Hand-over note after the visit to the hire firm.

They rent packing machines by the week to small makers of water-based cosmetics and flavourings. They want a benchtop vial filling robot with a peristaltic pump. The units travel by van, are set up by people with an hour's training, and come back knocked about and sticky.

- Volume: 300 a year.
- Bottles: 10 ml amber glass, 24.8 mm across, 62 mm high, neck bore 10.6 mm. At least 50 to a load, in a rack that goes in and out by hand and can't be set down wrongly.
- Usual fill 3 ml, repeatable within 2 %. At least 20 bottles a minute through an 8-hour shift.
- Some hirers fit their own gear: 2 kg at the nozzle, and 11 kg in place of the bottles.
- Bench: everything, with pump and supply beaker, stays within 1000 mm wide and 800 mm deep, in every position. There is a shelf 900 mm above the bench.
- The whole outfit weighs at most 50 kg, for two people to carry.
- 230 V mains, 250 W at most.
- Bottles will tip and overflow. Liquid must not get to the electrics.
- A hirer must be able to change the robot's blown fuse without opening it.
- A stop button within reach at all times ends the motion and the dose. Nothing may drop when the power goes.
- Electrical equipment to IEC 60204-1.

Our shop is that of any maker of laboratory automation: turning, milling, sawing, sheet work, routing, printing and assembly in house. Outside we have suppliers of castings, mouldings, extrusions, springs, circuit boards, coatings, motors, bearings and controls.

The designer's answer:

**Sixty-four necks to hit**

I start from the bottle. A 4 mm nozzle in a 10.6 mm neck has 3.3 mm to spare all round, so this is an easy positioning job as long as the rack always sits in the same place. At 40 mm pitch there are 21 mm for fingers between the necks, which are all that stands out of the rack. Seven by eight would give 56 bottles; eight by eight gives 64 and needs 280 mm of travel each way. I take 300 mm.

The rack is two routed acrylic plates on four pillars. It drops over a 10 mm coned pin into a 10.3 mm hole at the rear, and two notches fit round knobs at the front. No pocket strays as much as 1 mm. Hole and notches are at both ends, so either way round is right. A quarter turn off, the rack stays up on the pin and can't seat.

In height the tip must clear the bottle and then dip 8 mm into its neck. It rests 62 mm above the rims, so a dose needs 70 mm of the 100 mm stroke.

**The bottles go one way, the nozzle the other**

One layout slides the whole bridge over a still rack. That puts some 15 kg on the long axis: about 8 kg of uprights and beam, 4.9 kg of head and 2 kg of payload. A moving table has about 13.8 kg, 2.8 kg of its own and 11 kg of load, so mass hardly decides. But a moving bridge has its feet over 450 mm apart. It needs a rail on each side, a drive that keeps it from racking, and two long slots above the electrics. The table runs on two rails 72 mm apart with one belt between them, under one fixed cover. Its price is depth: it sweeps 656 mm, which the bench allows. The bridge stands still and carries the nozzle sideways.

For both level axes I compare a ball screw with a belt. At 500 mm/s a 10 mm lead turns at 3000 rpm, where a stepper has little torque left. A 20-tooth pulley on a 3 mm pitch belt moves 60 mm a turn, so 500 rpm is enough. A 1.2 N m NEMA 23 at 9.55 mm radius gives 125 N at standstill, and I count on 62 N at speed. That accelerates 13.8 kg at about 4.5 m/s², and a 40 mm step takes 0.2 s.

Each strand is set to 65 N, so the shaft carries 130 N at rest against the motor's permitted 75 N. The shaft therefore runs through the pulley into a 688 bearing in a milled bracket.

With 11 kg on a corner of the table, the worst Y block sees 108/4 + 108 × 183/120 + 108 × 166/144 = 316 N; it is rated 4.61 kN. If only the 146 mm over the saddle's ears carries the front overhang, the 6 mm table is stressed to 108 × 128/(146 × 6) = 16 MPa, where 6061-T6 yields at some 240 MPa. On X, all 6.9 kg taken at the nozzle, 153 mm ahead of the beam's web, gives 68 × 153/54 = 193 N a rail, on blocks of 2.84 kN.

**Lifting without dropping**

Slide and payload weigh about 3.8 kg, or 37 N. A NEMA 17 of 0.55 N m on the same belt pulley would give 58 N at best, too little to lift briskly. A 2 mm screw would hold by itself, but needs 3000 rpm for a mere 100 mm/s. I choose a 12 × 10 ball screw: about 310 N at standstill, and 75 N at 320 mm/s. It runs back under load, so the motor gets a spring-applied brake. Its 0.3 N m holds 0.3 × 2π/0.01 = 188 N. Two 708 bearings fix the screw at the top, and a 626 floats at the bottom. The nozzle is 65 mm ahead of the screw, which loads the two Z blocks with 37 × 65/44 = 55 N each. At 9 m/s² sideways, 34 N acts 148 mm below the slide's middle: 34/2 + 34 × 148/44 = 131 N a block, and a twist of 34 × 0.101 = 3.4 N m on the single rail.

**A frame that survives the van**

At 300 a year, extrusion suits the long pieces: side members, console, uprights, beam, beam cover, Z housing and Z cover, all in 6063. Ledges, slots and screw ports come with the section. Side member and upright each serve both hands, turned end for end. Castings would need draft, and machining on most faces. The deck, saddle, slider and bearing block are 6061, milled or routed, with seats that belong together cut in one set-up. The Y cover, motor hatch, rear panel and chain bracket are laser-cut sheet.

Screws in clearance holes would let a knocked bridge shift. Two 6 mm dowels therefore place each upright and two 4 mm dowels each beam end. One dowel of each pair enters a close hole, the other a slot that points at it, so the pitch need not be exact.

**Liquid above, mains below**

The electrics lie in the base, so its 10 mm deck is also the roof. Foam tape 1.5 mm thick is squeezed into a 1 mm joint round its edge. The Y motor hangs below, with its pilot in a blind recess; only its shaft comes up, through a lip seal. The sensor's lead has a grommet. A spill runs off outside. At the rear it would run down over the fan grille and the mains inlet, so the rear panel's top edge stands 2 mm above the deck and is bent back 60 mm over both. That turns the spill to the sides, and leaves the grille's face open to the air.

A 24 V, 200 W supply feeds a controller board and three bought drivers. The mains fuse sits in the inlet and the 24 V fuse in its own holder, both on the rear panel. The stop's first contact cuts the drivers' supply and releases the brake to its spring; the second ends the dose.

**Tube, leads and assembly**

I buy the pump complete and stand it beside the robot, which keeps its weight off the head. Its stepper meters by turns, about 0.9 ml each, an estimate for the 3.2 mm bore silicone tube. From the upright to the head the tube runs in a polyurethane guide hose, whose free bow takes up both strokes. Two spare turns are clipped to the head, and nothing moves between the last clip and the nozzle. The Z leads run in a drag chain on the beam.

Deck, beam and Z unit are each built on the bench. Base and bridge meet at five keyed plugs, and three more join the Z unit. For service the rear panel comes off first, then those five plugs, then the bottom plate with its electrics.

**Against the brief**

- Load: met, 64 bottles; the axes pass the outermost pockets by at least 9 mm.
- Rate: about 1.5 s a bottle by calculation, so 64 take 96 s of the 192 s allowed. Emptying and reloading one rack in the other 96 s means 128 bottles at 0.75 s each, too fast by hand. Each robot therefore goes out with a second rack, so that hands can work through all 192 s: that allows 1.5 s, less the time to change racks, and is to be tested. The rack in hand, 376 × 326 mm with its handles, is filled in front of the pump, where some 510 × 400 mm of the bench are free.
- Dose within 2 %: to be tested, along with dripping, since the nozzle has no valve.
- Eight-hour shift: the rails are lightly loaded; tube life is to be tested. The beaker holds some 0.9 l, which at 3 ml and 20 bottles a minute lasts 15 minutes: a larger supply, or time to refill it, has to be worked out.
- 11 kg: met at the table's corner, as worked above.
- 2 kg: the forces on the blocks are well within their ratings; the screw's rating has to be had from its supplier, and the twist on the single Z rail is to be tested.
- Bench: met as modelled, about 860 × 710 mm, mains cords apart, and about 870 × 730 mm with the second rack in front of the pump. The guard has 90 mm of depth left; whether its door opens within that and under the shelf is to be checked.
- Shelf: about 810 mm at the top of the hose; its free shape is to be tested.
- Mass: about 43 kg by estimate, 1.8 kg of it the second rack, against 50 kg; to be weighed with all that is still to be added.
- Van: to be tested. Nothing locks table and carriage without power, so each robot goes out with two straps to tie them. Set-up after an hour's training, and cleaning a unit that comes back sticky, are to be tried out too.
- Power: met by estimate. 5.5 A at 24 V is 132 W, some 155 W from the mains, plus 50 W for the pump.
- Spills: missed. The deck's joints are sealed, but they, the rear panel's bent edge and the console's buttons, mains switch and pendant socket are to be tested. A splash from behind can still enter the fan grille, which needs a baffle that lets the air through. The table has no rim or drip tray, and the Y rails have only the cover and their wipers. The table needs a drip tray, whose volume has to be worked out.
- Fuses: met, both change from outside.
- Stop within reach: met. The base is short, so the table's edge, fully forward, overhangs the console's slope: a stop button there would be covered, with only some 25 mm between them. It therefore stands on the console's right end, 41 mm beside the path of the rack's handles and outside the guard asked for below. It reaches out less far than the uprights.
- Stopping: the dose ends and the head is held. Table and carriage have no brakes and coast to rest or to a buffer; that distance is to be tested.
- IEC 60204-1: missed as long as a guard and its door switch are lacking; the rest is to be tested. The moving parts are unguarded, which needs its own risk assessment. The head can press down, 4 mm nozzle first, with 310 + 37 = 347 N, so head and table need a guard whose door switch does all that the stop button does; the coasting test decides whether it must also lock. The start button and its two neighbours lie under the table's front edge, inside that guard. They must move to a box on the console's left end, where the pump takes up the width anyway. It may be at most 130 mm wide, so that the second rack still fits beside it; its size, leads and seal have to be worked out.

Two limits remain. Over a loaded rack the head may go down only 82 mm before the nozzle's clamp bar meets the bottles, so the controller stops it at 80 mm; only a hirer's own gear gets the full stroke. And there are no encoders, so a lost step goes unseen until the next homing, and the nozzle could strike a bottle or pour beside it. That stays open: before release I must choose between motors with encoders and homing before every rack, which only limits the harm to one rack. With the drives cut, table and carriage can be pushed aside, so the controller homes all axes, Z first, before it starts again.

**Wet table, open grille, hidden start button, bare nozzle**

The model that follows has no drip tray, grille baffle, button box or guard yet, and these four hold up its release, as does the choice about encoders. They must share the 7 kg left. Of the two racks, which are alike, it shows one, and the straps aren't in it yet.

design.py (build123d, millimetres) builds the pieces and their assembly, and ends with product, the parts list, where each made piece names the folder of its shop programs. Its other words: bodies: what moves as one, the first standing still; joins: how the copies of a body hold; joints: a tree, each at 0 in the pose drawn; stops: copies that meet at the end of a range; loops: pins that close a linkage; couples: gears, screws, belts and cables; cables: drawn only; order: each copy with the way it comes from, and how far; show: about six seconds of the product at work; beside: lies by the product; carries: the load of its use; yearly: how many are made in a year; spec: the ratings, loads, sizes and flows of such a product; drives: what moves each axis; tools: tool points with their payload; unit: two parts of one bought reducer or screw. Part 1 of 5:

FILE: design.py
"""Benchtop vial filling robot: a three-axis gantry with a vial rack, fed by a peristaltic pump that stands beside it."""
import math
from collections import namedtuple
from functools import cache

from build123d import *


UP, DOWN, RIGHT, LEFT, BACK, FRONT = (0, 0, 1), (0, 0, -1), (1, 0, 0), (-1, 0, 0), (0, 1, 0), (0, -1, 0)
SIDES = (1, -1)

# Metric threads, by size
PITCH = {3: 0.5, 4: 0.7, 5: 0.8, 6: 1, 10: 0.75}  # M10 is the fine thread of the lead sockets
CLEARANCE = {3: 3.4, 4: 4.5, 5: 5.5, 6: 6.6}
COUNTERBORE = {3: 6, 4: 8, 5: 10}
SINK = {3: 3.2, 4: 4.2, 5: 5.2}  # counterbore depth that hides a cap head
COUNTERSINK = 2.24  # head of an ISO 10642 screw, in thread diameters
DRILL_POINT = 140
LEAD_IN = 0.5
FIT = 0.02  # a pressed dowel's hole is this much under, and a bearing's sliding seat this much over
SLIP = 0.1  # play of the holes that go over a pair of dowels
CLOSE_SLIP = 0.03  # the same, where the dowels set an axis
DOWEL_SLOT, SLOT_SLIP = 1, 0.05  # the second of those holes is a slot that points at the first: its straight length and its play across
DOWEL_L, DOWEL_IN = 12, 7  # length of all dowels, and how far they are pressed in
MILL_R = 5.5  # inside corners of deep milled steps

# Base: x from its middle, y from the console's nose, z from the bench
HALF, FLOOR_Z, DECK_Z = 228, 20, 130
SIDE_Y, REAR_Y = 66, 562
SIDE_W, SIDE_WALL, SIDE_H = 28, 3, DECK_Z - FLOOR_Z
SLOT_ZS = (40, 120)  # T-slots, 6 mm series
SLOT_MOUTH, SLOT_LIP, SLOT_W, SLOT_DEEP = 6.2, 3, 11.5, 9.2
SIDE_LINES = (70, 90)
LINE_W, LINE_DEEP = 2, 1  # the shallow lines of all profiles
TOP_GROOVE = (11, 17, 4)  # from and to, inward from the outer face; depth
LEDGE_W, LEDGE_T, REBATE = 14, 6, 12
SIDE_PORT_X, SIDE_PORT_ZS, PORT_BOSS = 206, (54, 106), 4.5
DECK_T, FLOOR_T, GAP = 10, 6, 0.2
DECK_SCREW_X, FLOOR_SCREW_X, BASE_SCREW_YS = 193, 208, (94, 204, 314, 424, 534)
SEAL_T, SEAL_H, SEAL_GAP, SEAL_DEEP = 1.5, 3, 1, 3.5  # foam tape round the deck's edge, and the joint that squeezes it by a third
SEAL_SCREW_XS, SEAL_SCREW_Z = (-130, 0, 130), 123.2  # they draw the rear panel onto that tape
CABLE_HOLE, CABLE_Y, CABLE_Z = 20, 493, 80
FOOT_X, FOOT_YS = 175, (76, 526)
VENT_W, VENT_L, VENT_Y, VENT_PITCH, VENTS = 8, 60, 90, 18, 13

# Console
CONSOLE_HALF, CONSOLE_WALL, CAP_T = 227, 2.5, 2
FACE_Y, CHIN_Z, NOSE_Z, SLOPE, NOSE_R = 19, 79, 104, 30, 10
SLOPE_RUN = (DECK_Z - NOSE_Z) / math.tan(math.radians(SLOPE))
CONSOLE_PORTS = ((6.8, 85.8), (57, 123.3), (44, 30.3))  # y and z
TONGUE_L, TONGUE_HALF, TONGUE_SCREW_XS = 14, 185, (-160, -80, 80, 160)  # the lip under the deck
SILL_T, SILL_SCREW_Y, SILL_SCREW_XS = 5, 31, (-190, -60, 60, 190)  # the lip over the bottom plate
BUTTON_XS, START_X, BUTTON_UP = (17, 67), 167, 26  # BUTTON_UP: along the slope from the nose
BUTTON_HOLE, STOP_HOLE, STOP_AT = 19.25, 16.25, (48, 98)  # STOP_AT: y and z on the console's right end, which the table never covers
SOCKET_X, ROCKER_X, FACE_Z = -138, 133, 44
SOCKET_CUT, SOCKET_SCREWS = (19.5, 11), 25  # D-sub 9
ROCKER_CUT = (28.7, 22)
ROCKER_ROOM_XS, ROCKER_ROOM_Y = (ROCKER_X - 15, ROCKER_X + 25), 28  # sill and port are milled away here, so that no metal comes within 8 of a 230 V tab
PANEL = Plane((0, 0, NOSE_Z), x_dir=RIGHT, z_dir=(0, -math.sin(math.radians(SLOPE)), math.cos(math.radians(SLOPE))))
FACE = Plane((0, FACE_Y, FACE_Z), x_dir=RIGHT, z_dir=FRONT)

# Rear panel, seen from behind, and the electrics on the bottom plate
REAR_T, FAN_X, PUMP_SOCKET_X, INLET_X, FUSE_X, REAR_Z = 1.5, 90, 160, -150, -60, 55
FUSE_THREAD, FUSE_HOLE, FUSE_TABS, FUSE_END = 12, 12.2, (3, -3), 36  # holder for the 24 V fuse, 5 x 20
FAN_SCREWS, FAN_SLOTS, PUMP_SOCKET_HOLE, INLET_CUT = 50, (30, 46, 54, 56, 54, 46, 30), 16.2, (27.5, 32)
HOOD_TOP, HOOD_L = SIDE_H + 2, 60  # the panel's top edge is bent back over grille and inlet; the bend starts 1 under the deck's top and so clears the end block
REAR = Plane((0, REAR_Y, FLOOR_Z), x_dir=LEFT, z_dir=BACK)
TRAY_Z = FLOOR_Z + FLOOR_T
SUPPLY_AT, SUPPLY_SCREWS, SUPPLY_SINK = (125, 316), (50, 150), 3.5
DRIVER_X, DRIVER_YS, DRIVER_SCREWS, DRIVER_FOOT = -150, (186, 311, 436), 112, 3
BOARD_AT, BOARD_L, BOARD_W, BOARD_T, BOARD_SCREWS, STANDOFF_H = (5, 216), 100, 150, 1.6, (90, 140), 8
EARTH_AT, PANEL_EARTH_X, CONSOLE_EARTH_X, LUG_T, TOOTHED_T, EARTH_NUT_H = (150, 480), -105, 120, 0.75, 0.5, 3.2
EARTH_STUD = (4, 12)  # self-clinching, in the rear panel
EARTH_PAD = 10  # the spot under each toothed washer that is kept free of anodising
SOCKET_PLATE_X, SOCKET_PLATE_T, SOCKET_PLATE_W, SOCKET_PLATE_H, SOCKET_PLATE_FOOT, SOCKET_PLATE_SCREWS = -85, 4, 60, 76, 32, (23, 20)
SOCKET_SPOTS = {"x motor": (-10, 46), "z motor": (10, 46), "x home": (-20, 66), "brake": (0, 66), "z home": (20, 66)}  # across and up that plate
SOCKET_THREAD, SOCKET_TAIL, SOCKET_FLANGE, PLUG_END = 10, 12, 3, 36  # M8 connectors to IEC 61076-2-104
BOARD_PLUGS = {"24 V": (42, -45), "z power": (-42, -56), "z steps": (-42, -42), "x power": (-42, -26), "x steps": (-42, -12), "y power": (-42, 20), "y steps": (-42, 36),
               "pendant": (-28, -68), "button 1": (-13, -68), "button 2": (-2, -68), "stop": (12, -68), "start": (28, -68),
               "y home": (-30, 68), "x home": (-17, 68), "z home": (-4, 68), "brake": (8, 68), "fan": (19, 68), "pump": (32, 68)}

# Bridge
POST_W, POST_Y, POST_D, POST_TOP, POST_CAP_T = 28, 431, 112, 480, 4
POST_WALL, POST_SKIN, POST_RIBS = 5, 3, (37, 75)
POST_LINES, POST_SCREW_YS, ACCESS, SAFETY_T = (18, 94), (449, 487, 525), 12, 0.7
POST_DOWEL, POST_DOWEL_Z, BEAM_DOWEL, BEAM_DOWEL_Y = 6, 27, 4, 473  # they set X square to Y, and Z plumb
POST_CLIP_X, POST_CLIP_ZS, POST_CLIP_LEANS = -250, (352, 476), (0, 10)  # the tube's clips on the left upright; the upper one leans toward the head
BEAM_Z, BEAM_H, BEAM_WALL = 430, 100, 4
WEB_Y = 464  # the face that carries the X rails
BEAM_PORT_YS, BEAM_PORT_V, BEAM_BOSS = (482, 531), 40, 6
BEAM_LINES = (449, 487)
WINDOW, HATCH_W, HATCH_H, HATCH_SCREWS = 60, 66, 90, 16
BEAM_COVER_H, BEAM_COVER_T, BEAM_COVER_SCREWS = 80, 4, (250, 16)

# Axes. Each has a frame of its own: x along the travel, y across it, z up from the plate that carries the rails.
Rail = namedtuple("Rail", "width height pitch top gap block_w block_l steel_l along across deep")
RAIL_12 = Rail(12, 8, 25, 13, 3, 27, 34.7, 21.7, 15, 20, 3.5)  # miniature profile rail 12
RAIL_15 = Rail(15, 10, 40, 16, 4, 32, 42.1, 26.7, 20, 25, 4)  # miniature profile rail 15
Guide = namedtuple("Guide", "plane rail length lanes blocks pose half grip")  # pose, half: middle and half length of what slides; grip: under its screws' heads
STROKE, Z_STROKE = 300, 100
HEAD_X, Z_BACK_Y, Z_HOME = -143, 412, 446
Y_GUIDE = Guide(Plane((0, 316, DECK_Z), x_dir=BACK, z_dir=UP), RAIL_15, 408, (36, -36), 30, -STROKE / 2, 55, 5)
X_GUIDE = Guide(Plane((0, WEB_Y, BEAM_Z), x_dir=RIGHT, z_dir=FRONT), RAIL_12, 388, (27, -27), 24, HEAD_X, 46, 5)
Z_GUIDE = Guide(Plane((HEAD_X, Z_BACK_Y, Z_HOME - Z_STROKE / 2), x_dir=UP, z_dir=FRONT), RAIL_15, 200, (0,), 22, Z_STROKE / 2, 37, 2.5)
SEAT, SEAT_R, RAIL_SINK = 1, 3, 4.5
BUFFER, Z_BUFFER = (15, 30), (10, 18)  # diameter and length; they take 2.1 J and 0.5 J, a run at top speed, within 4 and 3 mm
BUFFER_W, BUFFER_PLATE, BUFFER_STUD = 18.5, 1.5, 5
SENSOR_V, SENSOR_SCREWS, SENSOR_FOOT, SENSOR_HOLE = 23, 17, 3, 11  # the hole passes the plug on the sensor's lead
FLAG_T, FLAG_L, FLAG_LOW, FLAG_FOOT, FLAG_TOP, FLAG_SCREW_VS, FLAG_SCREW_W = 1, 15, 10, 15.5, 24.5, (6, 12.5), 20

# Belt drives of X and Y, HTD 3M x 15. Next to the motor the short span takes 97% of the 62 N of a full-speed run, so each belt is set to 65 N a strand and stays taut.
# The pulley then carries 130 N at rest and 188 N at most. It runs between the motor and a 688 bearing, which takes 122 N and leaves the motor 66 N of its 75
Drive = namedtuple("Drive", "guide idler motor")
Y_DRIVE, X_DRIVE = Drive(Y_GUIDE, -198, 198), Drive(X_GUIDE, -189.5, 191.5)
BELT_PITCH, BELT_W, BELT_LOW, TEETH = 3, 15, 2.65, 20
PITCH_R = TEETH * BELT_PITCH / (2 * math.pi)
LAND_R, BELT_BACK_R = PITCH_R - 0.38, PITCH_R + 0.82
WHEEL_LOW, WHEEL_TOP, FLANGE_D, SET_SCREW_W, SET_SCREW_L = 1, 19.3, 23, 10, 3
NEMA23_SCREWS, NEMA23_PILOT, NEMA23_FLANGE = 47.14, 38.1, 5
PULLEY_BEARING, ARM_LOW, ARM_W, ARM_FOOT, ARM_SCREWS, ARM_SINK, ARM_SHOULDER = (8, 16, 5), 20, 23, (12.5, 34), (25, 5.5), 7, 14  # the 688 and its bracket
ARM_NOTCH = 25  # room for that bracket in the roof of saddle and carriage
SHAFT_SEAL, PILOT_DEEP, SHAFT_SEAL_SEAT, SHAFT_HOLE = (8, 22, 7), 1.7, 7.3, 9  # Y's motor stands under the deck, and only its shaft comes through
TENSIONER_W, TENSIONER_T, TENSIONER_TAIL, TENSIONER_NOSE, TENSIONER_SCREWS, TENSIONER_PLAY = 20, 5, 34, 9, (-19, 5.5), 2.5
LUG_L, LUG_W, LUG_H, JACK_W, IDLER_BOSS = 8, 12, 10, 6, 6.8
IDLER_BEARING_WS, PIN_THREAD, PIN_HEAD_D, PIN_HEAD_H, PIN_SLOT = (1, 11), 5.5, 9, 3.3, 1.5
SLED_TOP, CHANNEL_HALF, CHANNEL_TOP, RIB_T = 26, 12.5, 20.3, 2.8
JAW_L, JAW_GROOVES, JAW_SCREWS, JAW_FLOAT, JAW_SINK = 30, 9, (8, 4), 0.4, 2.7  # the jaw's back lies on the middle line, and it floats to either side
PUSH_LUG_L, PUSH_LUG_VS, PUSH_W, PUSH_L = 24, (-6.5, -1.5), 9, 6  # the lug whose set screws push the jaw onto the belt

# Y axis and table
Y_COVER_W, Y_COVER_H, Y_COVER_LIP, Y_COVER_T, SHEET_T = 115, 29, 8, 2, 1.5
END_U, END_T, END_W, END_SCREW_VS, END_SINK, Y_COVER_SCREW_V = 241, 10, Y_COVER_W - 4 * Y_COVER_T, (-45, -15, 15, 45), 9, 30
WING_FROM, WING_TOP, EAR_FROM, EAR_TO, EAR_TOP = 54, 20, 60, 73, 36
TABLE_W, TABLE_L, TABLE_T, TABLE_Y, TABLE_SCREW_U, TABLE_DOWEL = 332, 354, 6, 160, 40, 6
TABLE_Z = DECK_Z + EAR_TOP
SADDLE_Y = Y_GUIDE.plane.origin.Y + Y_GUIDE.pose
EAR_V = (EAR_FROM + EAR_TO) / 2

# Rack
RACK, RACK_Y, RACK_Z, RACK_BASE_T, RACK_TOP_T = 326, 162, TABLE_Z + TABLE_T, 10, 8
VIAL_PITCH, VIAL_ROWS, FILLED_COLUMNS, POCKET_D, POCKET_DEEP = 40, 8, 4, 25.5, 8
POCKET_LEAD = 1.5  # takes the foot of a vial that leans as far as the rack's top lets it
PILLAR_D, PILLAR_H, PILLAR_AT, PILLAR_SINK = 10, 28, 156, 2.5
HANDLE_L, HANDLE_W, HANDLE_H, HANDLE_SCREW_Y = 75, 25, 25, 32
KNOB_D, KNOB_H, KNOB_SEAT, KNOB_LEAD, KNOB_X, KNOB_Y = 13, 16, 11, 1.5, 75, -6
# The rack drops over a coned pin at the rear, and the knobs keep it from turning: no pocket can stray more than 1, and the nozzle has 3.3 in a vial's neck
STOP_PIN_D, STOP_PIN_H, STOP_PIN_CONE, STOP_PIN_TIP, STOP_PIN_AT = 10, 26, 11, 3, 153
STOP_PIN_PLAY, NOTCH_PLAY = 0.3, 0.5  # the notches also leave the acrylic room to swell

# X carriage
LIP_FROM, LIP_TO, PAD_TO, PAD_LOW, PAD_TOP = 41, 45, 55, 35, 44
HOUSING_SCREWS, HOUSING_DOWEL, HOUSING_DOWEL_U = (35, 49), 4, 13

# Z unit; heights are from the bench, with the slide at the top
Z_HALF, Z_BACK_T, Z_SIDE_T, Z_SIDE_H, Z_LINES = 47, 8, 4, 43, (6, 30)
Z_LOW, Z_END_T = 290, 9
Z_HIGH = 615
Z_COVER_HALF, Z_COVER_FLAT, Z_COVER_W, Z_COVER_DROP, Z_COVER_T, Z_COVER_SCREW_V = 41, 22, 60, 4, 2.5, 15.5
Z_END_SCREW_VS = (-38, -18, 18, 38)
Z_MID = Z_GUIDE.plane.origin.Z
SCREW_W, SCREW_LEAD, NUT_D, NUT_CIRCLE, NUT_ANGLES, NUT_FLANGE = 36, 10, 24, 32, (0, 45, 135, 180), 10  # ball screw 12 x 10
# Rail, bearing block and motor plate are pushed against the reference flanks of their seats, on the side of the slider's shoulder, which puts the nut's bore within 0.15 of the screw.
# The nut floats 0.25 each way on its screws, and is tightened where the screw holds it
NUT_FLOAT, SLIDER_SHOULDER = 0.4, 1.5  # play round the nut, and height of that shoulder
BLOCK_Z, BLOCK_T, BLOCK_HALF, BLOCK_NOTCH = 476, 16, 29, (20, 22.5)
SCREW_SEAT_TOP, Z_END_DOWEL, Z_END_DOWEL_V = 566, 4, 28  # one seat lines up bearing block and motor plate with the rail, and two dowels the lower bearing
FIXED_BEARING, LOOSE_BEARING, IDLER_BEARING = (8, 22, 7), (6, 19, 6), (5, 11, 5)  # 708, 626, 685
RETAINER_T, RETAINER_W, RETAINER_H, RETAINER_BORE, RETAINER_SCREWS = 4, 44, 28, 18, (32, 18)
NIP = 0.15  # the 708 pair stands this much out of its seat, so that the retainer clamps it
RETAINER_Z = BLOCK_Z + BLOCK_T + NIP
LOCK_NUT_Z, LOCK_NUT_H, COUPLING_Z, COUPLING_SCREW_ZS = RETAINER_Z + 3, 6.5, 503, (508, 523)
COUPLING_RELIEF_D, COUPLING_RELIEF_ZS = 7, (8, 17)  # the coupling's bore is relieved between its hubs, so that the beams flex clear of both shafts
MOTOR_PLATE_Z, MOTOR_PLATE_T, MOTOR_PLATE_H, MOTOR_PLATE_SCREW_V = 530, 8, 56, 15
NEMA17_SCREWS, NEMA17_PILOT = 31, 22
Z_SOCKET_V, Z_SOCKET_ZS = 37, {"z motor": 558, "brake": 576, "z home": 540}
SLIDER_HALF, SLIDER_NOSE, SLIDER_BACK, SLIDER_TONGUE, SLIDER_POCKET, SLIDER_TOP = 42, 8.5, 20.5, 19, 26, 52
Z_EAR_TO, Z_EAR_US, Z_EAR_TOP = 55, (-21, 43), 68
Z_BUFFER_AT = (-(BLOCK_HALF + BLOCK_NOTCH[0]) / 2, 21)

# Tool plate and nozzle holder
PLATE_T, TOOL_W, TOOL_ZS, TOOL_SCREW_X, TOOL_SCREW_ZS, TOOL_SPARE_ZS = 10, 110, (360, 560), 47.5, (440, 476), (512, 548)
HOLDER_W, HOLDER_ZS, HOLDER_SCREWS, HOLDER_SPARE_Z = 76, (325, 480), ((31, 473), (-31, 473), (0, 420), (0, 400), (0, 380)), 360
HOLDER_RECESS = (52, 13, 1)
BAR_W, BAR_D, BAR_T, BAR_Z, BAR_GAP, BAR_END_X = 102, 20, 9, 330, 3, 47
BAR_SCREW_X = 25
NOZZLE_D, NOZZLE_WALL, NOZZLE_L, NOZZLE_Z, NOZZLE_IN, NOZZLE_XS = 4, 0.5, 87, 298, 7, (0, 40, -40)
TOOL_Y = Z_BACK_Y - Z_EAR_TOP
BAR_Y = TOOL_Y - 2 * PLATE_T - BAR_D
NOZZLE_Y = BAR_Y + NOZZLE_IN

# Tube holder, on the tool plate's top edge
MAST_FOOT, MAST_SHOULDER, MAST_TOP, MAST_SCREW_X = (44, 10), (28, 36), (16, 84), 37.5  # half width and height of foot, shoulder and top
TUBE_CLIP, GUIDE_CLIP, CLIP_W, CLIP_T = 6, 10, 10, 2.4  # P-clips for the tube and for its guide hose
GUIDE_X, GUIDE_CLIP_ZS = 9, (616, 636)  # the hose comes down here, x from the head's middle
TURN_CLIPS, TURN_CLIP_Z = ((GUIDE_X, RIGHT), (30, RIGHT), (-24, LEFT)), 586  # before, between and after the spare turns: the eye's x, and which way it lies from its screw

# Drag chain
LINK, LINK_H, LINK_W, LINK_BAR, LINK_STOP, LINKS = 20, 16, 28, 2, 30, 23
CHAIN_X, CHAIN_Y, CHAIN_Z, CHAIN_RISE = -101, 518, BEAM_Z + BEAM_H / 2 + LINK_H / 2, 88
LYING = 7  # links that never leave the beam; they are hinged like the rest, but count as frame
CHAIN_END_L, CHAIN_HOLE_AT, CHAIN_HOLE_Y, CHAIN_SLOT, CHAIN_SLOT_Y = 26, 19, 5, (-148, 34, 18), 514.5
BRACKET_T, BRACKET_W, BRACKET_LEG, BRACKET_SCREWS = 4, 48, 36, (15, 560)
BRACKET_Z = CHAIN_Z + CHAIN_RISE + LINK_H / 2

# Pump, in its own frame: the middle of its face plate, on the bench
PUMP = Location((-405, 370, 0))
PUMP_W, PUMP_L, PUMP_H, PUMP_FOOT, PUMP_BROW_Z, PUMP_TILT = 155, 260, 230, 5, 124, 40
ROTOR_Z, TUBE_Y, BED_R, ROLLER_D, ROLLER_R, PUMP_HEAD_L, PUMP_SCREWS = 66, -36, 30, 18, 18.3, 72, (32, 47)
SCREEN = Plane((0, 0, PUMP_BROW_Z), x_dir=RIGHT, z_dir=(0, -math.cos(math.radians(PUMP_TILT)), math.sin(math.radians(PUMP_TILT))))
TUBE_D, TUBE_BORE = 6.4, 3.2
BEAKER_AT, BEAKER_D, BEAKER_H = (-550, 543), 95, 155

FIRST_X = -(VIAL_ROWS - 1) * VIAL_PITCH / 2 - HEAD_X  # the moves from home to the first vial
FIRST_Y = NOZZLE_Y - RACK_Y - (VIAL_ROWS - 1) * VIAL_PITCH / 2


# ---------------------------------------------------------------- patterns and holes

def grid(long, wide, z=0, x=0, y=0):
    """The four corners of a rectangle about (x, y)."""
    return [(x + i * long / 2, y + j * wide / 2, z) for i in SIDES for j in SIDES]


def at_z(points, z):
    return [(p[0], p[1], z) for p in points]


def facing(points, way, frame=Location()):
    """Places at the points, with -z along the way that a drill or a screw goes in."""
    frame = frame.location if isinstance(frame, Plane) else frame
    return [frame * Plane(p, z_dir=-Vector(way)).location for p in points]


def hole(points, way, *steps):
    """Cuts a round hole at each point; steps are (diameter, depth) along its wall."""
    wall = [(d / 2, 0, -deep) for d, deep in steps]
    floor = [(0, 0, wall[-1][2])] if steps[-1][0] else []
    tool = Solid.revolve(Face(Wire.make_polygon([(0, 0, 0), *wall, *floor])), 360, Axis.Z)
    with Locations(*facing(points, way)):
        add(tool, mode=Mode.SUBTRACT)


def drilled(points, way, d, deep):
    hole(points, way, (d, 0), (d, deep))


def reamed(points, way, d, deep):
    """A fitting hole with its lead-in."""
    hole(points, way, (d + 2 * LEAD_IN, 0), (d, LEAD_IN), (d, deep))


def point_of(d):
    return d / 2 / math.tan(math.radians(DRILL_POINT / 2))


def under_size(d):
    """The drill that goes before a reamer."""
    return round(d - 0.2, 1)


def dowel_hole(points, way, d, pin):
    """A blind reamed hole for that much of a dowel: the drill runs a little further and leaves its point."""
    under, deep, end = under_size(d), pin + LEAD_IN, pin + 2 * LEAD_IN
    hole(points, way, (d + 2 * LEAD_IN, 0), (d, LEAD_IN), (d, deep), (under, deep), (under, end), (0, end + point_of(under)))


def dowel_slot(point, way, along, d, deep):
    """Takes the second dowel of a pair, and has a lead-in: it holds the angle and leaves the pitch free."""
    with BuildSketch(Plane(point, x_dir=along, z_dir=way)) as plan:
        SlotCenterToCenter(DOWEL_SLOT, d + SLOT_SLIP)
    extrude(plan.sketch, amount=deep, mode=Mode.SUBTRACT)
    chamfer(edges(Select.LAST).group_by(Axis(point, way))[0], LEAD_IN)


def tapped(points, way, m, deep):
    """A blind thread: the core hole runs two pitches further and ends in the drill's point."""
    core, end = m - PITCH[m], deep + 2 * PITCH[m]
    hole(points, way, (m, 0), (m, deep), (core, deep), (core, end), (0, end + point_of(core)))


def counterbored(points, way, m, deep, sink=None):
    sink = sink or SINK[m]
    hole(points, way, (COUNTERBORE[m], 0), (COUNTERBORE[m], sink), (CLEARANCE[m], sink), (CLEARANCE[m], deep))


def countersunk(points, way, m, deep):
    hole(points, way, (COUNTERSINK * m, 0), (CLEARANCE[m], (COUNTERSINK * m - CLEARANCE[m]) / 2), (CLEARANCE[m], deep))


def slab(xs, ys, zs, radius=0, mode=Mode.ADD):
    """A block between three pairs of coordinates, with its upright corners rounded."""
    with BuildSketch(Plane.XY.offset(min(zs))) as plan:
        with Locations((sum(xs) / 2, sum(ys) / 2)):
            size = abs(xs[1] - xs[0]), abs(ys[1] - ys[0])
            RectangleRounded(*size, radius) if radius else Rectangle(*size)
    extrude(plan.sketch, amount=abs(zs[1] - zs[0]), mode=mode)


def patch(xs, ys, radius=0, mode=Mode.ADD):
    """A rectangle between two pairs of coordinates, in a sketch."""
    with Locations((sum(xs) / 2, sum(ys) / 2)):
        size = abs(xs[1] - xs[0]), abs(ys[1] - ys[0])
        RectangleRounded(*size, radius, mode=mode) if radius else Rectangle(*size, mode=mode)


def outline(*corners, mode=Mode.ADD):
    """A polygon in a sketch; a corner (x, y, r) is rounded."""
    face = Face(Wire.make_polygon([c[:2] for c in corners]))
    for x, y, r in (c for c in corners if len(c) > 2):
        face = face.fillet_2d(r, [face.vertices().sort_by_distance((x, y, 0))[0]])
    add(face if face.normal_at().Z > 0 else -face, mode=mode)


def both_sides(*half):
    """Corners of an outline that is symmetric about x = 0, from those on the right."""
    return [*half, *((-c[0], *c[1:]) for c in reversed(half))]


def turned(*corners, mode=Mode.ADD):
    """A body of revolution about z, from (radius, z) corners."""
    with BuildSketch(Plane.XZ) as section:
        outline(*corners)
    revolve(section.sketch, axis=Axis.Z, mode=mode)


def rail_holes(guide, z=0):
    count = int((guide.length - 10) // guide.rail.pitch) + 1
    return [((k - (count - 1) / 2) * guide.rail.pitch, lane, z) for lane in guide.lanes for k in range(count)]


def block_places(guide):
    return [(s * guide.blocks, lane, -SEAT) for lane in guide.lanes for s in SIDES]


def block_holes(guide, z):
    return [p for u, v, _ in block_places(guide) for p in grid(guide.rail.along, guide.rail.across, z, u, v)]


def sled_low(guide):
    """Height of the blocks' top faces."""
    return guide.rail.top - SEAT


def sensor_u(guide):
    """The flag's edge stands in the light beam at home."""
    return guide.pose - guide.half - 4 if guide is Z_GUIDE else -STROKE / 2 - guide.half - FLAG_L + 1.5


def sensor_holes(guide, z=0):
    return [(sensor_u(guide) + s * SENSOR_SCREWS / 2, SENSOR_V, z) for s in SIDES]


def flag_holes(guide, out=0):
    return [(-guide.half - out, SENSOR_V + v, FLAG_SCREW_W) for v in FLAG_SCREW_VS]


def tensioner_holes(u, z):
    return [(u + TENSIONER_SCREWS[0], s * TENSIONER_SCREWS[1], z) for s in SIDES]


def arm_holes(u, z):
    return [(u + ARM_SCREWS[0], s * ARM_SCREWS[1], z) for s in SIDES]


def jaw_holes(z):
    return [(s * JAW_SCREWS[0], JAW_SCREWS[1], z) for s in SIDES]


def push_holes(v):
    return [(s * JAW_SCREWS[0], v, PUSH_W) for s in SIDES]


def cut_guide_bed(guide, thick):
    """Rail seats, and the threads for rails and home sensor. The master rail lies against a reference flank; a second rail has room at both flanks to follow it."""
    for lane in guide.lanes:
        wide, play = guide.rail.width / 2, (0, GAP) if lane == min(guide.lanes) else (GAP / 2, GAP / 2)
        slab((-guide.length / 2 - SEAT_R, guide.length / 2 + SEAT_R), (lane - wide - play[0], lane + wide + play[1]), (-SEAT, 0), SEAT_R, Mode.SUBTRACT)
    drilled(rail_holes(guide) + sensor_holes(guide), DOWN, 3, thick)


def cut_drive_bed(drive):
    """Threads for the NEMA 23 motor and the pulley's bracket, the tensioner's pocket and the way for the sensor's lead."""
    drilled(grid(NEMA23_SCREWS, NEMA23_SCREWS, x=drive.motor), DOWN, 5, DECK_T)
    tapped(arm_holes(drive.motor, 0), DOWN, 4, 7.1)
    wide = (TENSIONER_W + GAP) / 2
    slab((drive.idler - TENSIONER_TAIL - 3 * TENSIONER_PLAY, drive.idler + TENSIONER_NOSE + 2 * TENSIONER_PLAY), (-wide, wide), (-TENSIONER_T, 0), 3.5, Mode.SUBTRACT)
    drilled(tensioner_holes(drive.idler, 0), DOWN, 3, DECK_T)
    drilled([(sensor_u(drive.guide), SENSOR_V, 0)], DOWN, SENSOR_HOLE, DECK_T)


def cut_sled(guide):
    """What saddle and carriage share: the belt's channel, the notch for the pulley's bracket, the rib behind the belt, the lug behind the jaw, and the holes for blocks, jaw and flag."""
    low, face, end = sled_low(guide), BELT_BACK_R + 0.03, guide.half + 5
    with BuildSketch(Plane.XY.offset(low)) as channel:
        outline(*both_sides((end, -CHANNEL_HALF), (end, CHANNEL_HALF), (JAW_L / 2 + 7, CHANNEL_HALF, 2 * MILL_R), (JAW_L / 2, face)))
    extrude(channel.sketch, amount=CHANNEL_TOP - low, mode=Mode.SUBTRACT)
    slab((guide.half - ARM_NOTCH, end + MILL_R), (-CHANNEL_HALF, CHANNEL_HALF), (CHANNEL_TOP, SLED_TOP), ARM_W / 2, Mode.SUBTRACT)
    slab((-JAW_L / 2, JAW_L / 2), (face, face + RIB_T), (BELT_LOW, low), LEAD_IN)
    slab((-PUSH_LUG_L / 2, PUSH_LUG_L / 2), PUSH_LUG_VS, (BELT_LOW, CHANNEL_TOP), LEAD_IN)
    drilled(push_holes(PUSH_LUG_VS[0]), BACK, 4, PUSH_LUG_VS[1] - PUSH_LUG_VS[0])
    counterbored(block_holes(guide, SLED_TOP), DOWN, 3, SLED_TOP - low, SLED_TOP - low - guide.grip)
    head, shank = COUNTERBORE[4] + 1, 4 + 2 * JAW_FLOAT
    hole(jaw_holes(SLED_TOP), DOWN, (head, 0), (head, JAW_SINK), (shank, JAW_SINK), (shank, SLED_TOP - CHANNEL_TOP))
    tapped(flag_holes(guide), RIGHT, 3, 6)


# ---------------------------------------------------------------- base

def side_section():
    """x outward from the outer face, y up from the underside."""
    inner, low, high = SIDE_WALL - SIDE_W, FLOOR_T + LEDGE_T, SIDE_H - TOP_GROOVE[2] - SIDE_WALL
    behind, ledge = -SLOT_DEEP - SIDE_WALL, SIDE_H - DECK_T
    room = SLOT_ZS[0] - FLOOR_Z + SLOT_W / 2 + SIDE_WALL, SLOT_ZS[1] - FLOOR_Z - SLOT_W / 2 - SIDE_WALL
    with BuildSketch() as section:
        outline((0, 0, 1), (0, SIDE_H, 1), (-SIDE_W, SIDE_H), (-SIDE_W, ledge), (-SIDE_W - LEDGE_W, ledge, 1), (-SIDE_W - LEDGE_W, ledge - LEDGE_T, 1),
                (-SIDE_W, ledge - LEDGE_T, 1), (-SIDE_W, FLOOR_T, 1), (-REBATE, FLOOR_T), (-REBATE, 0))
        outline((inner, low, 1), (behind, low, 1), (behind, room[0], 2), (-SIDE_WALL, room[0], 1), (-SIDE_WALL, room[1], 1), (behind, room[1], 2),
                (behind, high, 1), (inner, high, 1), mode=Mode.SUBTRACT)
        for z in SLOT_ZS:
            patch((-SLOT_LIP, 0), (z - FLOOR_Z - SLOT_MOUTH / 2, z - FLOOR_Z + SLOT_MOUTH / 2), mode=Mode.SUBTRACT)
            patch((-SLOT_DEEP, -SLOT_LIP), (z - FLOOR_Z - SLOT_W / 2, z - FLOOR_Z + SLOT_W / 2), 0.4, Mode.SUBTRACT)
        patch((-TOP_GROOVE[1], -TOP_GROOVE[0]), (SIDE_H - TOP_GROOVE[2], SIDE_H + 1), 0.5, Mode.SUBTRACT)
        with Locations(*[(0, z - FLOOR_Z) for z in SIDE_LINES]):
            Rectangle(2 * LINE_DEEP, LINE_W, mode=Mode.SUBTRACT)
        with Locations(*[(SIDE_PORT_X - HALF, z - FLOOR_Z) for z in SIDE_PORT_ZS]):
            Circle(PORT_BOSS)
            Circle((4 - PITCH[4]) / 2, mode=Mode.SUBTRACT)
    return section.sketch


SIDE_SCREWS = [(DECK_SCREW_X - HALF, y - SIDE_Y, SIDE_H - DECK_T - LEDGE_T) for y in BASE_SCREW_YS]
POST_DOWELS = [(y, POST_DOWEL_Z) for y in POST_SCREW_YS[::2]]


def make_right_side():
    with BuildPart() as side:
        with BuildSketch(Plane.XZ):
            add(side_section())
        extrude(amount=SIDE_Y - REAR_Y)
        drilled(SIDE_SCREWS, UP, CLEARANCE[4], LEDGE_T)
        drilled([(FLOOR_SCREW_X - HALF, y - SIDE_Y, FLOOR_T) for y in BASE_SCREW_YS], UP, 4, LEDGE_T)
        drilled([(SIDE_PORT_X - HALF, REAR_Y - SIDE_Y, z - FLOOR_Z) for z in SIDE_PORT_ZS], FRONT, 4, 11)
        dowel_hole([(0, y - SIDE_Y, z - FLOOR_Z) for y, z in POST_DOWELS], LEFT, POST_DOWEL - FIT, DOWEL_IN)
    return side.part


def make_left_side():
    with BuildPart() as side:
        add(make_right_side())
        mirror(about=Plane.YZ, mode=Mode.REPLACE)
        drilled([(0, CABLE_Y - SIDE_Y, CABLE_Z - FLOOR_Z)], RIGHT, CABLE_HOLE, SIDE_W)  # leads to the bridge
    return side.part


def console_skin(inset):
    """The console's outer line, or one inside it, as corners (y, z) from the underside to the deck."""
    lean = inset * math.tan(math.radians((90 - SLOPE) / 2))
    return [(FACE_Y + inset, FLOOR_Z), (FACE_Y + inset, CHIN_Z + inset, 1.5 + inset), (inset, CHIN_Z + inset, 4 - inset), (inset, NOSE_Z - lean, NOSE_R - inset),
            (SLOPE_RUN + inset * math.tan(math.radians(SLOPE / 2)), DECK_Z - inset, NOSE_R - inset)]


def console_section():
    under, wall = DECK_Z - DECK_T, CONSOLE_WALL
    with BuildSketch() as section:
        outline(*console_skin(0), (SIDE_Y, DECK_Z), (SIDE_Y, under), (SIDE_Y + TONGUE_L, under, 1), (SIDE_Y + TONGUE_L, under - wall, 1),
                (SIDE_Y - wall, under - wall, 2), (SIDE_Y - wall, DECK_Z - wall), *reversed(console_skin(wall)))
        patch((FACE_Y + wall, CONSOLE_PORTS[2][0]), (TRAY_Z, TRAY_Z + SILL_T))
        patch((CONSOLE_PORTS[1][0], SIDE_Y - wall), (under, DECK_Z - wall))
        patch((wall - 1, CONSOLE_PORTS[0][0]), (CHIN_Z + wall, CONSOLE_PORTS[0][1]))
        patch((wall, CONSOLE_PORTS[0][0]), (CHIN_Z + wall - 1, CONSOLE_PORTS[0][1]))
        with Locations(*CONSOLE_PORTS[:2]):
            Circle(PORT_BOSS)
        with Locations(CONSOLE_PORTS[2]):
            Circle(CONSOLE_PORTS[2][1] - TRAY_Z)
        with Locations(*CONSOLE_PORTS):
            Circle((4 - PITCH[4]) / 2, mode=Mode.SUBTRACT)
    return section.sketch


def make_console():
    with BuildPart() as console:
        with BuildSketch(Plane.YZ):
            add(console_section())
        extrude(amount=CONSOLE_HALF, both=True)
        for s in SIDES:
            slab((s * TONGUE_HALF, s * (CONSOLE_HALF + 10)), (SIDE_Y, SIDE_Y + 2 * TONGUE_L), (NOSE_Z, DECK_Z - DECK_T), 0, Mode.SUBTRACT)
            drilled([(s * CONSOLE_HALF, y, z) for y, z in CONSOLE_PORTS], (-s, 0, 0), 4, 10)
        slab(ROCKER_ROOM_XS, (ROCKER_ROOM_Y, SIDE_Y), (FLOOR_Z, FACE_Z), 0, Mode.SUBTRACT)
        drilled([(x, SIDE_Y + TONGUE_L / 2, DECK_Z - DECK_T) for x in (*TONGUE_SCREW_XS, CONSOLE_EARTH_X)], DOWN, CLEARANCE[4], CONSOLE_WALL)
        drilled([(x, SILL_SCREW_Y, TRAY_Z) for x in SILL_SCREW_XS], UP, 4, SILL_T)
        drilled([PANEL.from_local_coords((x, BUTTON_UP)) for x in (*BUTTON_XS, START_X)], -PANEL.z_dir, BUTTON_HOLE, CONSOLE_WALL)
        with BuildSketch(FACE):
            with Locations((SOCKET_X, 0)):
                RectangleRounded(*SOCKET_CUT, 2.2)
            with Locations((ROCKER_X, 0)):
                Rectangle(*ROCKER_CUT)
                with GridLocations(ROCKER_CUT[0] - 2, ROCKER_CUT[1] - 2, 2, 2):
                    Circle(1.6)  # corner reliefs under the rocker's rim
        extrude(amount=-CONSOLE_WALL, mode=Mode.SUBTRACT)
        drilled([(SOCKET_X + s * SOCKET_SCREWS / 2, FACE_Y, FACE_Z) for s in SIDES], BACK, 3, CONSOLE_WALL)
    return console.part


def make_console_cap():
    with BuildPart() as cap:
        with BuildSketch():
            outline(*console_skin(-LEAD_IN), (SIDE_Y, DECK_Z + LEAD_IN, 1), (SIDE_Y, FLOOR_Z, 1))
        extrude(amount=CAP_T)
        drilled(at_z(CONSOLE_PORTS, CAP_T), DOWN, CLEARANCE[4], CAP_T)
    return cap.part


def make_stop_cap():
    """The console's right cap, which carries the stop button."""
    with BuildPart() as cap:
        add(make_console_cap())
        drilled([(*STOP_AT, CAP_T)], DOWN, STOP_HOLE, CAP_T)
    return cap.part


END_HOLES = [(s * END_U, v, 0) for s in SIDES for v in END_SCREW_VS]


def in_deck_frame(inset, zs, mode=Mode.ADD):
    """The opening between console, side members and rear panel, less an inset all round; in the frame of the Y axis."""
    middle, half = Y_GUIDE.plane.origin.Y, HALF - SIDE_W - inset
    slab((SIDE_Y + inset - middle, REAR_Y - inset - middle), (-half, half), zs, 0, mode)


def make_deck():
    """In the frame of the Y axis."""
    middle, half = Y_GUIDE.plane.origin.Y, HALF - SIDE_W - GAP
    pilot, seat, shoulder = NEMA23_PILOT + 0.1, SHAFT_SEAL[1] + FIT / 2, PILOT_DEEP + SHAFT_SEAL_SEAT
    with BuildPart() as deck:
        slab((SIDE_Y - middle, REAR_Y - middle), (-half, half), (-DECK_T, -SEAL_DEEP))
        in_deck_frame(SEAL_GAP, (-SEAL_DEEP, 0))
        cut_guide_bed(Y_GUIDE, DECK_T)
        cut_drive_bed(Y_DRIVE)
        hole([(Y_DRIVE.motor, 0, -DECK_T)], UP, (pilot + 2 * LEAD_IN, 0), (pilot, LEAD_IN), (pilot, PILOT_DEEP), (seat + 2 * LEAD_IN, PILOT_DEEP), (seat, PILOT_DEEP + LEAD_IN),
             (seat, shoulder), (SHAFT_HOLE, shoulder), (SHAFT_HOLE, DECK_T))  # the motor's pilot and the shaft seal's H8 seat
        drilled(END_HOLES, DOWN, 4, DECK_T)
        tapped([(y - middle, s * DECK_SCREW_X, -DECK_T) for y in BASE_SCREW_YS for s in SIDES], UP, 4, 7.1)
        tapped([(SIDE_Y + TONGUE_L / 2 - middle, -x, -DECK_T) for x in (*TONGUE_SCREW_XS, CONSOLE_EARTH_X)], UP, 4, 7.1)
        tapped([(REAR_Y - middle, x, SEAL_SCREW_Z - DECK_Z) for x in SEAL_SCREW_XS], LEFT, 3, 7.3)
    return deck.part


def make_deck_seal():
    """Keeps a spill on the deck out of the base; it has its free thickness here."""
    zs = -SEAL_DEEP, SEAL_H - SEAL_DEEP
    with BuildPart() as seal:
        in_deck_frame(SEAL_GAP - SEAL_T, zs)
        in_deck_frame(SEAL_GAP, zs, Mode.SUBTRACT)
    return seal.part


FLOOR_SCREWS = [(s * FLOOR_SCREW_X, y, 0) for y in BASE_SCREW_YS for s in SIDES] + [(x, SILL_SCREW_Y, 0) for x in SILL_SCREW_XS]
FEET = [(s * FOOT_X, y, 0) for y in FOOT_YS for s in SIDES]
DRIVER_HOLES = [(DRIVER_X, y + s * DRIVER_SCREWS / 2, 0) for y in DRIVER_YS for s in SIDES]
BOARD_HOLES = [(s * BOARD_SCREWS[0] / 2, k * BOARD_SCREWS[1] / 2, 0) for s in SIDES for k in (-1, 0, 1)]
SOCKET_PLATE_HOLES = [(SOCKET_PLATE_SCREWS[0], s * SOCKET_PLATE_SCREWS[1], 0) for s in SIDES]
SUPPLY_HOLES, STANDOFFS = grid(*SUPPLY_SCREWS, 0, *SUPPLY_AT), [(BOARD_AT[0] + x, BOARD_AT[1] + y, 0) for x, y, _ in BOARD_HOLES]


def make_bottom_plate():
    """Closes the base and carries the electrics."""
    wide, narrow, front = CONSOLE_HALF - GAP, HALF - REBATE - GAP, FACE_Y + CONSOLE_WALL + GAP
    with BuildPart() as plate:
        with BuildSketch():
            outline(*both_sides((wide, front, 1), (wide, SIDE_Y - GAP, 1), (narrow - 2, SIDE_Y - GAP), (narrow - 2, SIDE_Y + 8), (narrow, SIDE_Y + 8), (narrow, REAR_Y - GAP, 1)))
            with Locations(*[(s * (narrow - 2), SIDE_Y + 4 - GAP / 2) for s in SIDES]):
                Circle(4 + GAP / 2, mode=Mode.SUBTRACT)  # room for the side members' corners
            with Locations((0, VENT_Y)), GridLocations(VENT_PITCH, 1, VENTS, 1):
                SlotOverall(VENT_L, VENT_W, rotation=90, mode=Mode.SUBTRACT)
        extrude(amount=FLOOR_T)
        drilled(FLOOR_SCREWS, UP, CLEARANCE[4], FLOOR_T)
        counterbored(SUPPLY_HOLES, UP, 4, FLOOR_T, SUPPLY_SINK)
        drilled(FEET, UP, 6, FLOOR_T)
        drilled([*DRIVER_HOLES, (*EARTH_AT, 0), *((SOCKET_PLATE_X + x, CABLE_Y + y, 0) for x, y, _ in SOCKET_PLATE_HOLES)], UP, 4, FLOOR_T)
        drilled(STANDOFFS, UP, 3, FLOOR_T)
    return plate.part


def make_socket_plate():
    """Stands behind the rear panel and carries the sockets for the bridge's five leads."""
    t = SOCKET_PLATE_T
    with BuildPart() as plate:
        with BuildSketch(Plane.XZ):
            outline((0, 0, 2 * t), (SOCKET_PLATE_FOOT, 0), (SOCKET_PLATE_FOOT, t), (t, t, t), (t, SOCKET_PLATE_H), (0, SOCKET_PLATE_H))
        extrude(amount=SOCKET_PLATE_W / 2, both=True)
        fillet(plate.edges().filter_by(Axis.X).group_by(Axis.Z)[-1], 3)
        drilled(SOCKET_PLATE_HOLES, UP, CLEARANCE[4], t)
        drilled([(0, y, z) for y, z in SOCKET_SPOTS.values()], RIGHT, SOCKET_THREAD, t)
    return plate.part


REAR_SCREWS = [(s * SIDE_PORT_X, z - FLOOR_Z, REAR_T) for s in SIDES for z in SIDE_PORT_ZS]
SEAL_SCREWS = [(x, SEAL_SCREW_Z - FLOOR_Z, REAR_T) for x in SEAL_SCREW_XS]
FAN_HOLES = grid(FAN_SCREWS, FAN_SCREWS, REAR_T, FAN_X, REAR_Z)


def make_rear_panel():
    """Fan grille, pump socket, fuse holder, earth stud and mains inlet, under a hood that is bent from the same sheet."""
    t = REAR_T
    with BuildPart() as panel:
        with BuildSketch():
            patch((-HALF, HALF), (0, HOOD_TOP - 2 * t), 2)
            for k, long in enumerate(FAN_SLOTS):
                with Locations((FAN_X, REAR_Z + 7 * (k - len(FAN_SLOTS) // 2))):
                    SlotOverall(long, 5, mode=Mode.SUBTRACT)
            with Locations((INLET_X, REAR_Z)):
                RectangleRounded(*INLET_CUT, 1.5, mode=Mode.SUBTRACT)  # IEC 60320 C14 with fuse, snap-in
        extrude(amount=t)
        with BuildSketch(Plane.YZ):
            outline((HOOD_TOP - 4 * t, 0), (HOOD_TOP, 0, 2 * t), (HOOD_TOP, HOOD_L), (HOOD_TOP - t, HOOD_L), (HOOD_TOP - t, t, t), (HOOD_TOP - 4 * t, t))
        extrude(amount=HALF, both=True)
        fillet(panel.edges().filter_by(Axis.Y).group_by(Axis.Z)[-1], 5)
        drilled(REAR_SCREWS, DOWN, CLEARANCE[4], REAR_T)
        drilled([(PANEL_EARTH_X, REAR_Z, REAR_T)], DOWN, EARTH_STUD[0], REAR_T)
        drilled(SEAL_SCREWS, DOWN, CLEARANCE[3], REAR_T)
        drilled(FAN_HOLES, DOWN, 5.2, REAR_T)
        drilled([(PUMP_SOCKET_X, REAR_Z, REAR_T)], DOWN, PUMP_SOCKET_HOLE, REAR_T)
        drilled([(FUSE_X, REAR_Z, REAR_T)], DOWN, FUSE_HOLE, REAR_T)
    return panel.part


def make_board():
    """The motion controller, bare."""
    with BuildPart() as board:
        slab((-BOARD_L / 2, BOARD_L / 2), (-BOARD_W / 2, BOARD_W / 2), (0, BOARD_T))
        drilled(BOARD_HOLES, UP, 3.2, BOARD_T)
    return board.part


# ---------------------------------------------------------------- bridge

def upright_section():
    """x outward from the inner face, y back from the front face."""
    walls = (POST_WALL, *(y + s * POST_SKIN / 2 for y in POST_RIBS for s in (-1, 1)), POST_D - POST_WALL)
    with BuildSketch() as section:
        patch((0, POST_W), (0, POST_D), 1)
        for cell in zip(walls[::2], walls[1::2]):
            patch((POST_WALL, POST_W - POST_SKIN), cell, 1, Mode.SUBTRACT)
        with Locations(*[(POST_W / 2, y) for y in POST_RIBS]):
            Circle(PORT_BOSS)
            Circle((4 - PITCH[4]) / 2, mode=Mode.SUBTRACT)
        with Locations(*[(POST_W, y) for y in POST_LINES], *[(0, y) for y in (POST_WALL + 3, POST_D - POST_WALL - 3)]):
            Rectangle(2 * LINE_DEEP, LINE_W, mode=Mode.SUBTRACT)
    return section.sketch


UPRIGHT_FEET = [(y, z) for y in POST_SCREW_YS for z in SLOT_ZS]
X_BUFFER_AT = (WEB_Y - BUFFER_W, BEAM_Z + X_GUIDE.lanes[1])
UPRIGHT_HEADS = [(y, BEAM_Z + s * BEAM_PORT_V) for y in BEAM_PORT_YS for s in SIDES]
BEAM_DOWELS = [(BEAM_DOWEL_Y, BEAM_Z + s * BEAM_PORT_V) for s in SIDES]
UPRIGHT_DOWELS = [(d, along, *((0, y - POST_Y, z - FLOOR_Z) for y, z in pair))  # size, the way the slot runs, and the places of hole and slot
                  for d, along, pair in ((POST_DOWEL, BACK, POST_DOWELS), (BEAM_DOWEL, UP, BEAM_DOWELS))]

def make_right_upright():
    tall = POST_TOP - FLOOR_Z
    with BuildPart() as upright:
        with BuildSketch():
            add(upright_section())
        extrude(amount=tall)
        drilled([(0, y - POST_Y, z - FLOOR_Z) for y, z in UPRIGHT_FEET + UPRIGHT_HEADS], RIGHT, CLEARANCE[6], POST_WALL)
        drilled([(POST_W, y - POST_Y, z - FLOOR_Z) for y, z in UPRIGHT_FEET + UPRIGHT_HEADS], LEFT, ACCESS, POST_SKIN)
        for d, along, first, second in UPRIGHT_DOWELS:
            reamed([first], RIGHT, d + CLOSE_SLIP, POST_WALL)
            dowel_slot(second, RIGHT, along, d, POST_WALL)
        drilled([(POST_W / 2, y, tall) for y in POST_RIBS], DOWN, 4, 10)
        drilled([(0, X_BUFFER_AT[0] - POST_Y, X_BUFFER_AT[1] - FLOOR_Z)], RIGHT, 4, POST_WALL)
        drilled([(BEAM_COVER_SCREWS[0] - HALF, 0, BEAM_Z + s * BEAM_COVER_SCREWS[1] - FLOOR_Z) for s in SIDES], BACK, 3, POST_WALL)
    return upright.part


def make_left_upright():
    jack = WEB_Y - JACK_W - POST_Y, BEAM_Z - FLOOR_Z
    with BuildPart() as upright:
        add(make_right_upright())
        mirror(about=Plane.YZ, mode=Mode.REPLACE)
        drilled([(0, CABLE_Y - POST_Y, z - FLOOR_Z) for z in (CABLE_Z, BEAM_Z)], LEFT, CABLE_HOLE, POST_WALL)  # leads
        drilled([(0, *jack)], LEFT, CLEARANCE[4], POST_WALL)  # the X belt's jack screw
        drilled([(-POST_W, *jack)], RIGHT, ACCESS, POST_SKIN)
        drilled([(POST_CLIP_X + HALF, 0, z - FLOOR_Z) for z in POST_CLIP_ZS], BACK, 4, POST_WALL)
    return upright.part


def make_upright_cap():
    with BuildPart() as cap:
        slab((-POST_W / 2, POST_W / 2), (0, POST_D), (0, POST_CAP_T), 1)
        countersunk([(0, y, POST_CAP_T) for y in POST_RIBS], DOWN, 4, POST_CAP_T)
    return cap.part


BEAM_FRONT, BEAM_REAR = WEB_Y - POST_Y, WEB_Y - POST_Y - POST_D
HATCH_HOLES = grid(2 * HATCH_SCREWS, 2 * BEAM_PORT_V)


def beam_section():
    """x up from the beam's middle, y forward from the web's face: an open trough for the rails and a closed room behind it."""
    half, inner = BEAM_H / 2, BEAM_H / 2 - BEAM_WALL
    front, rear = (WEB_Y - y for y in BEAM_PORT_YS)
    with BuildSketch() as section:
        outline(*both_sides((inner, 0, 1), (inner, BEAM_FRONT, 0.5), (half, BEAM_FRONT, 1), (half, BEAM_REAR, 1)))
        edge = BEAM_PORT_V - BEAM_BOSS
        outline(*both_sides((edge, -DECK_T, 1), (edge, front - BEAM_BOSS, BEAM_BOSS - 1), (inner, front - BEAM_BOSS, 1), (inner, rear + BEAM_BOSS, 1),
                            (edge, rear + BEAM_BOSS, BEAM_BOSS - 1), (edge, BEAM_REAR + BEAM_WALL, 1)), mode=Mode.SUBTRACT)
        with Locations(*[(s * BEAM_PORT_V, w) for s in SIDES for w in (front, rear)]):
            Circle((6 - PITCH[6]) / 2, mode=Mode.SUBTRACT)
        with Locations(*[(half, WEB_Y - y) for y in BEAM_LINES]):
            Rectangle(2 * LINE_DEEP, LINE_W, mode=Mode.SUBTRACT)
    return section.sketch


def make_beam():
    """In the frame of the X axis."""
    top, chain = BEAM_H / 2, WEB_Y - CHAIN_Y
    with BuildPart() as beam:
        with BuildSketch(Plane.YZ):
            add(beam_section())
        extrude(amount=HALF, both=True)
        cut_guide_bed(X_GUIDE, DECK_T)
        cut_drive_bed(X_DRIVE)
        reamed([(X_DRIVE.motor, 0, -DECK_T)], UP, NEMA23_PILOT + 0.1, DECK_T)
        for s in SIDES:
            drilled([(s * HALF, z - BEAM_Z, WEB_Y - y) for y, z in UPRIGHT_HEADS], (-s, 0, 0), 6, 13)
            dowel_hole([(s * HALF, z - BEAM_Z, WEB_Y - y) for y, z in BEAM_DOWELS], (-s, 0, 0), BEAM_DOWEL - FIT, DOWEL_IN)
        slab((X_DRIVE.motor - WINDOW / 2, X_DRIVE.motor + WINDOW / 2), (-WINDOW / 2, WINDOW / 2), (BEAM_REAR, BEAM_REAR + BEAM_WALL), MILL_R, Mode.SUBTRACT)
        tapped([(X_DRIVE.motor + u, v, BEAM_REAR) for u, v, _ in HATCH_HOLES], UP, 3, 5.5)
        drilled([(CHAIN_X - CHAIN_HOLE_AT, top, chain + s * CHAIN_HOLE_Y) for s in SIDES], FRONT, 3, BEAM_WALL)
        with BuildSketch(Plane((CHAIN_SLOT[0], top, WEB_Y - CHAIN_SLOT_Y), x_dir=RIGHT, z_dir=BACK)):
            SlotOverall(*CHAIN_SLOT[1:])  # the Z leads come up here
        extrude(amount=-BEAM_WALL, mode=Mode.SUBTRACT)
    return beam.part


def beam_cover_section():
    with BuildSketch() as section:
        outline(*both_sides((BEAM_COVER_H / 2, 0, 0.5), (BEAM_COVER_H / 2, BEAM_COVER_T, 2)))
    return section.sketch


BEAM_COVER_HOLES = grid(2 * BEAM_COVER_SCREWS[0], 2 * BEAM_COVER_SCREWS[1], BEAM_COVER_T)


def make_beam_cover():
    with BuildPart() as cover:
        with BuildSketch(Plane.YZ):
            add(beam_cover_section())
        extrude(amount=HALF + POST_W, both=True)
        drilled(BEAM_COVER_HOLES, DOWN, CLEARANCE[3], BEAM_COVER_T)
    return cover.part


def make_motor_hatch():
    """Closes the window behind the X motor."""
    with BuildPart() as hatch:
        slab((-HATCH_W / 2, HATCH_W / 2), (-HATCH_H / 2, HATCH_H / 2), (0, SHEET_T), 3)
        drilled(HATCH_HOLES, UP, CLEARANCE[3], SHEET_T)
    return hatch.part


# ---------------------------------------------------------------- belt axes

def make_tensioner():
    """Carries the idler; a jack screw draws it along its pocket and two screws clamp it."""
    with BuildPart() as tensioner:
        slab((-TENSIONER_TAIL, TENSIONER_NOSE), (-TENSIONER_W / 2, TENSIONER_W / 2), (-TENSIONER_T, 0), 4)
        slab((-TENSIONER_TAIL, LUG_L - TENSIONER_TAIL), (-LUG_W / 2, LUG_W / 2), (0, LUG_H), 1)
        Cylinder(IDLER_BOSS / 2, WHEEL_LOW, align=(Align.CENTER, Align.CENTER, Align.MIN))  # bears on the inner ring only
        with BuildSketch():
            with Locations(*tensioner_holes(0, 0)):
                SlotCenterToCenter(2 * TENSIONER_PLAY, CLEARANCE[3], mode=Mode.ADD)
        extrude(amount=-TENSIONER_T, mode=Mode.SUBTRACT)
        drilled([(0, 0, WHEEL_LOW)], DOWN, 5, WHEEL_LOW + TENSIONER_T)
        drilled([(-TENSIONER_TAIL, 0, JACK_W)], RIGHT, 4, LUG_L)
    return tensioner.part


def make_pulley_bracket():
    """Stands behind the pulley and holds the bearing on the end of the motor's shaft, which sets its place."""
    _, d, wide = PULLEY_BEARING
    with BuildPart() as bracket:
        with BuildSketch():
            Circle(ARM_W / 2)
            patch((0, ARM_FOOT[1]), (-ARM_W / 2, ARM_W / 2))
        extrude(amount=SLED_TOP)
        fillet(bracket.edges().filter_by(Axis.Z).group_by(Axis.X)[-1], 1)
        slab((-ARM_W, ARM_FOOT[0]), (-ARM_W, ARM_W), (0, ARM_LOW), 0, Mode.SUBTRACT)
        hole([(0, 0, ARM_LOW)], UP, (d + 2 * LEAD_IN, 0), (d - FIT / 2, LEAD_IN), (d - FIT / 2, wide), (ARM_SHOULDER, wide), (ARM_SHOULDER, SLED_TOP - ARM_LOW))
        counterbored(arm_holes(0, SLED_TOP), DOWN, 4, SLED_TOP, ARM_SINK)
    return bracket.part


PIN_SHANK = IDLER_BEARING_WS[1] + IDLER_BEARING[2] - WHEEL_LOW
PIN_PROFILE = ((2, -PIN_SHANK - PIN_THREAD), (2.5, LEAD_IN - PIN_SHANK - PIN_THREAD), (2.5, -PIN_SHANK), (2, -PIN_SHANK), (2, 1.5 - PIN_SHANK), (2.49, 1.5 - PIN_SHANK), (2.49, 0),
               (IDLER_BOSS / 2, 0), (IDLER_BOSS / 2, LEAD_IN), (PIN_HEAD_D / 2, LEAD_IN), (PIN_HEAD_D / 2, PIN_HEAD_H - LEAD_IN), (PIN_HEAD_D / 2 - LEAD_IN, PIN_HEAD_H))


def make_idler_pin():
    """M5 end, thread relief, a shank for two 685 bearings and a slotted head."""
    with BuildPart() as pin:
        turned((0, PIN_PROFILE[0][1]), *PIN_PROFILE, (0, PIN_HEAD_H))
        slab((-PIN_HEAD_D, PIN_HEAD_D), (-PIN_SLOT / 2, PIN_SLOT / 2), (PIN_HEAD_H - PIN_SLOT, PIN_HEAD_H), 0, Mode.SUBTRACT)
    return pin.part


JAW_GROOVE_US = [(k - JAW_GROOVES // 2) * BELT_PITCH for k in range(JAW_GROOVES)]
JAW_FACE, JAW_GROOVE_D, JAW_GROOVE_DEEP, JAW_SPAN = LAND_R + 0.15, 2, 1.4, (JAW_GROOVES + 0.4) * BELT_PITCH


def make_belt_jaw():
    """Its grooves take nine teeth of the belt. It goes on from the side, two set screws press it and the belt against the sled's rib, and two screws from above lock it."""
    with BuildPart() as jaw:
        with BuildSketch(Plane.XY.offset(BELT_LOW)):
            patch((-JAW_SPAN / 2, JAW_SPAN / 2), (0, JAW_FACE))
            with Locations(*[(u, JAW_FACE) for u in JAW_GROOVE_US]):
                SlotOverall(2 * JAW_GROOVE_DEEP, JAW_GROOVE_D, rotation=90, mode=Mode.SUBTRACT)
        extrude(amount=CHANNEL_TOP - BELT_LOW)
        tapped(jaw_holes(CHANNEL_TOP), DOWN, 4, 8)
    return jaw.part
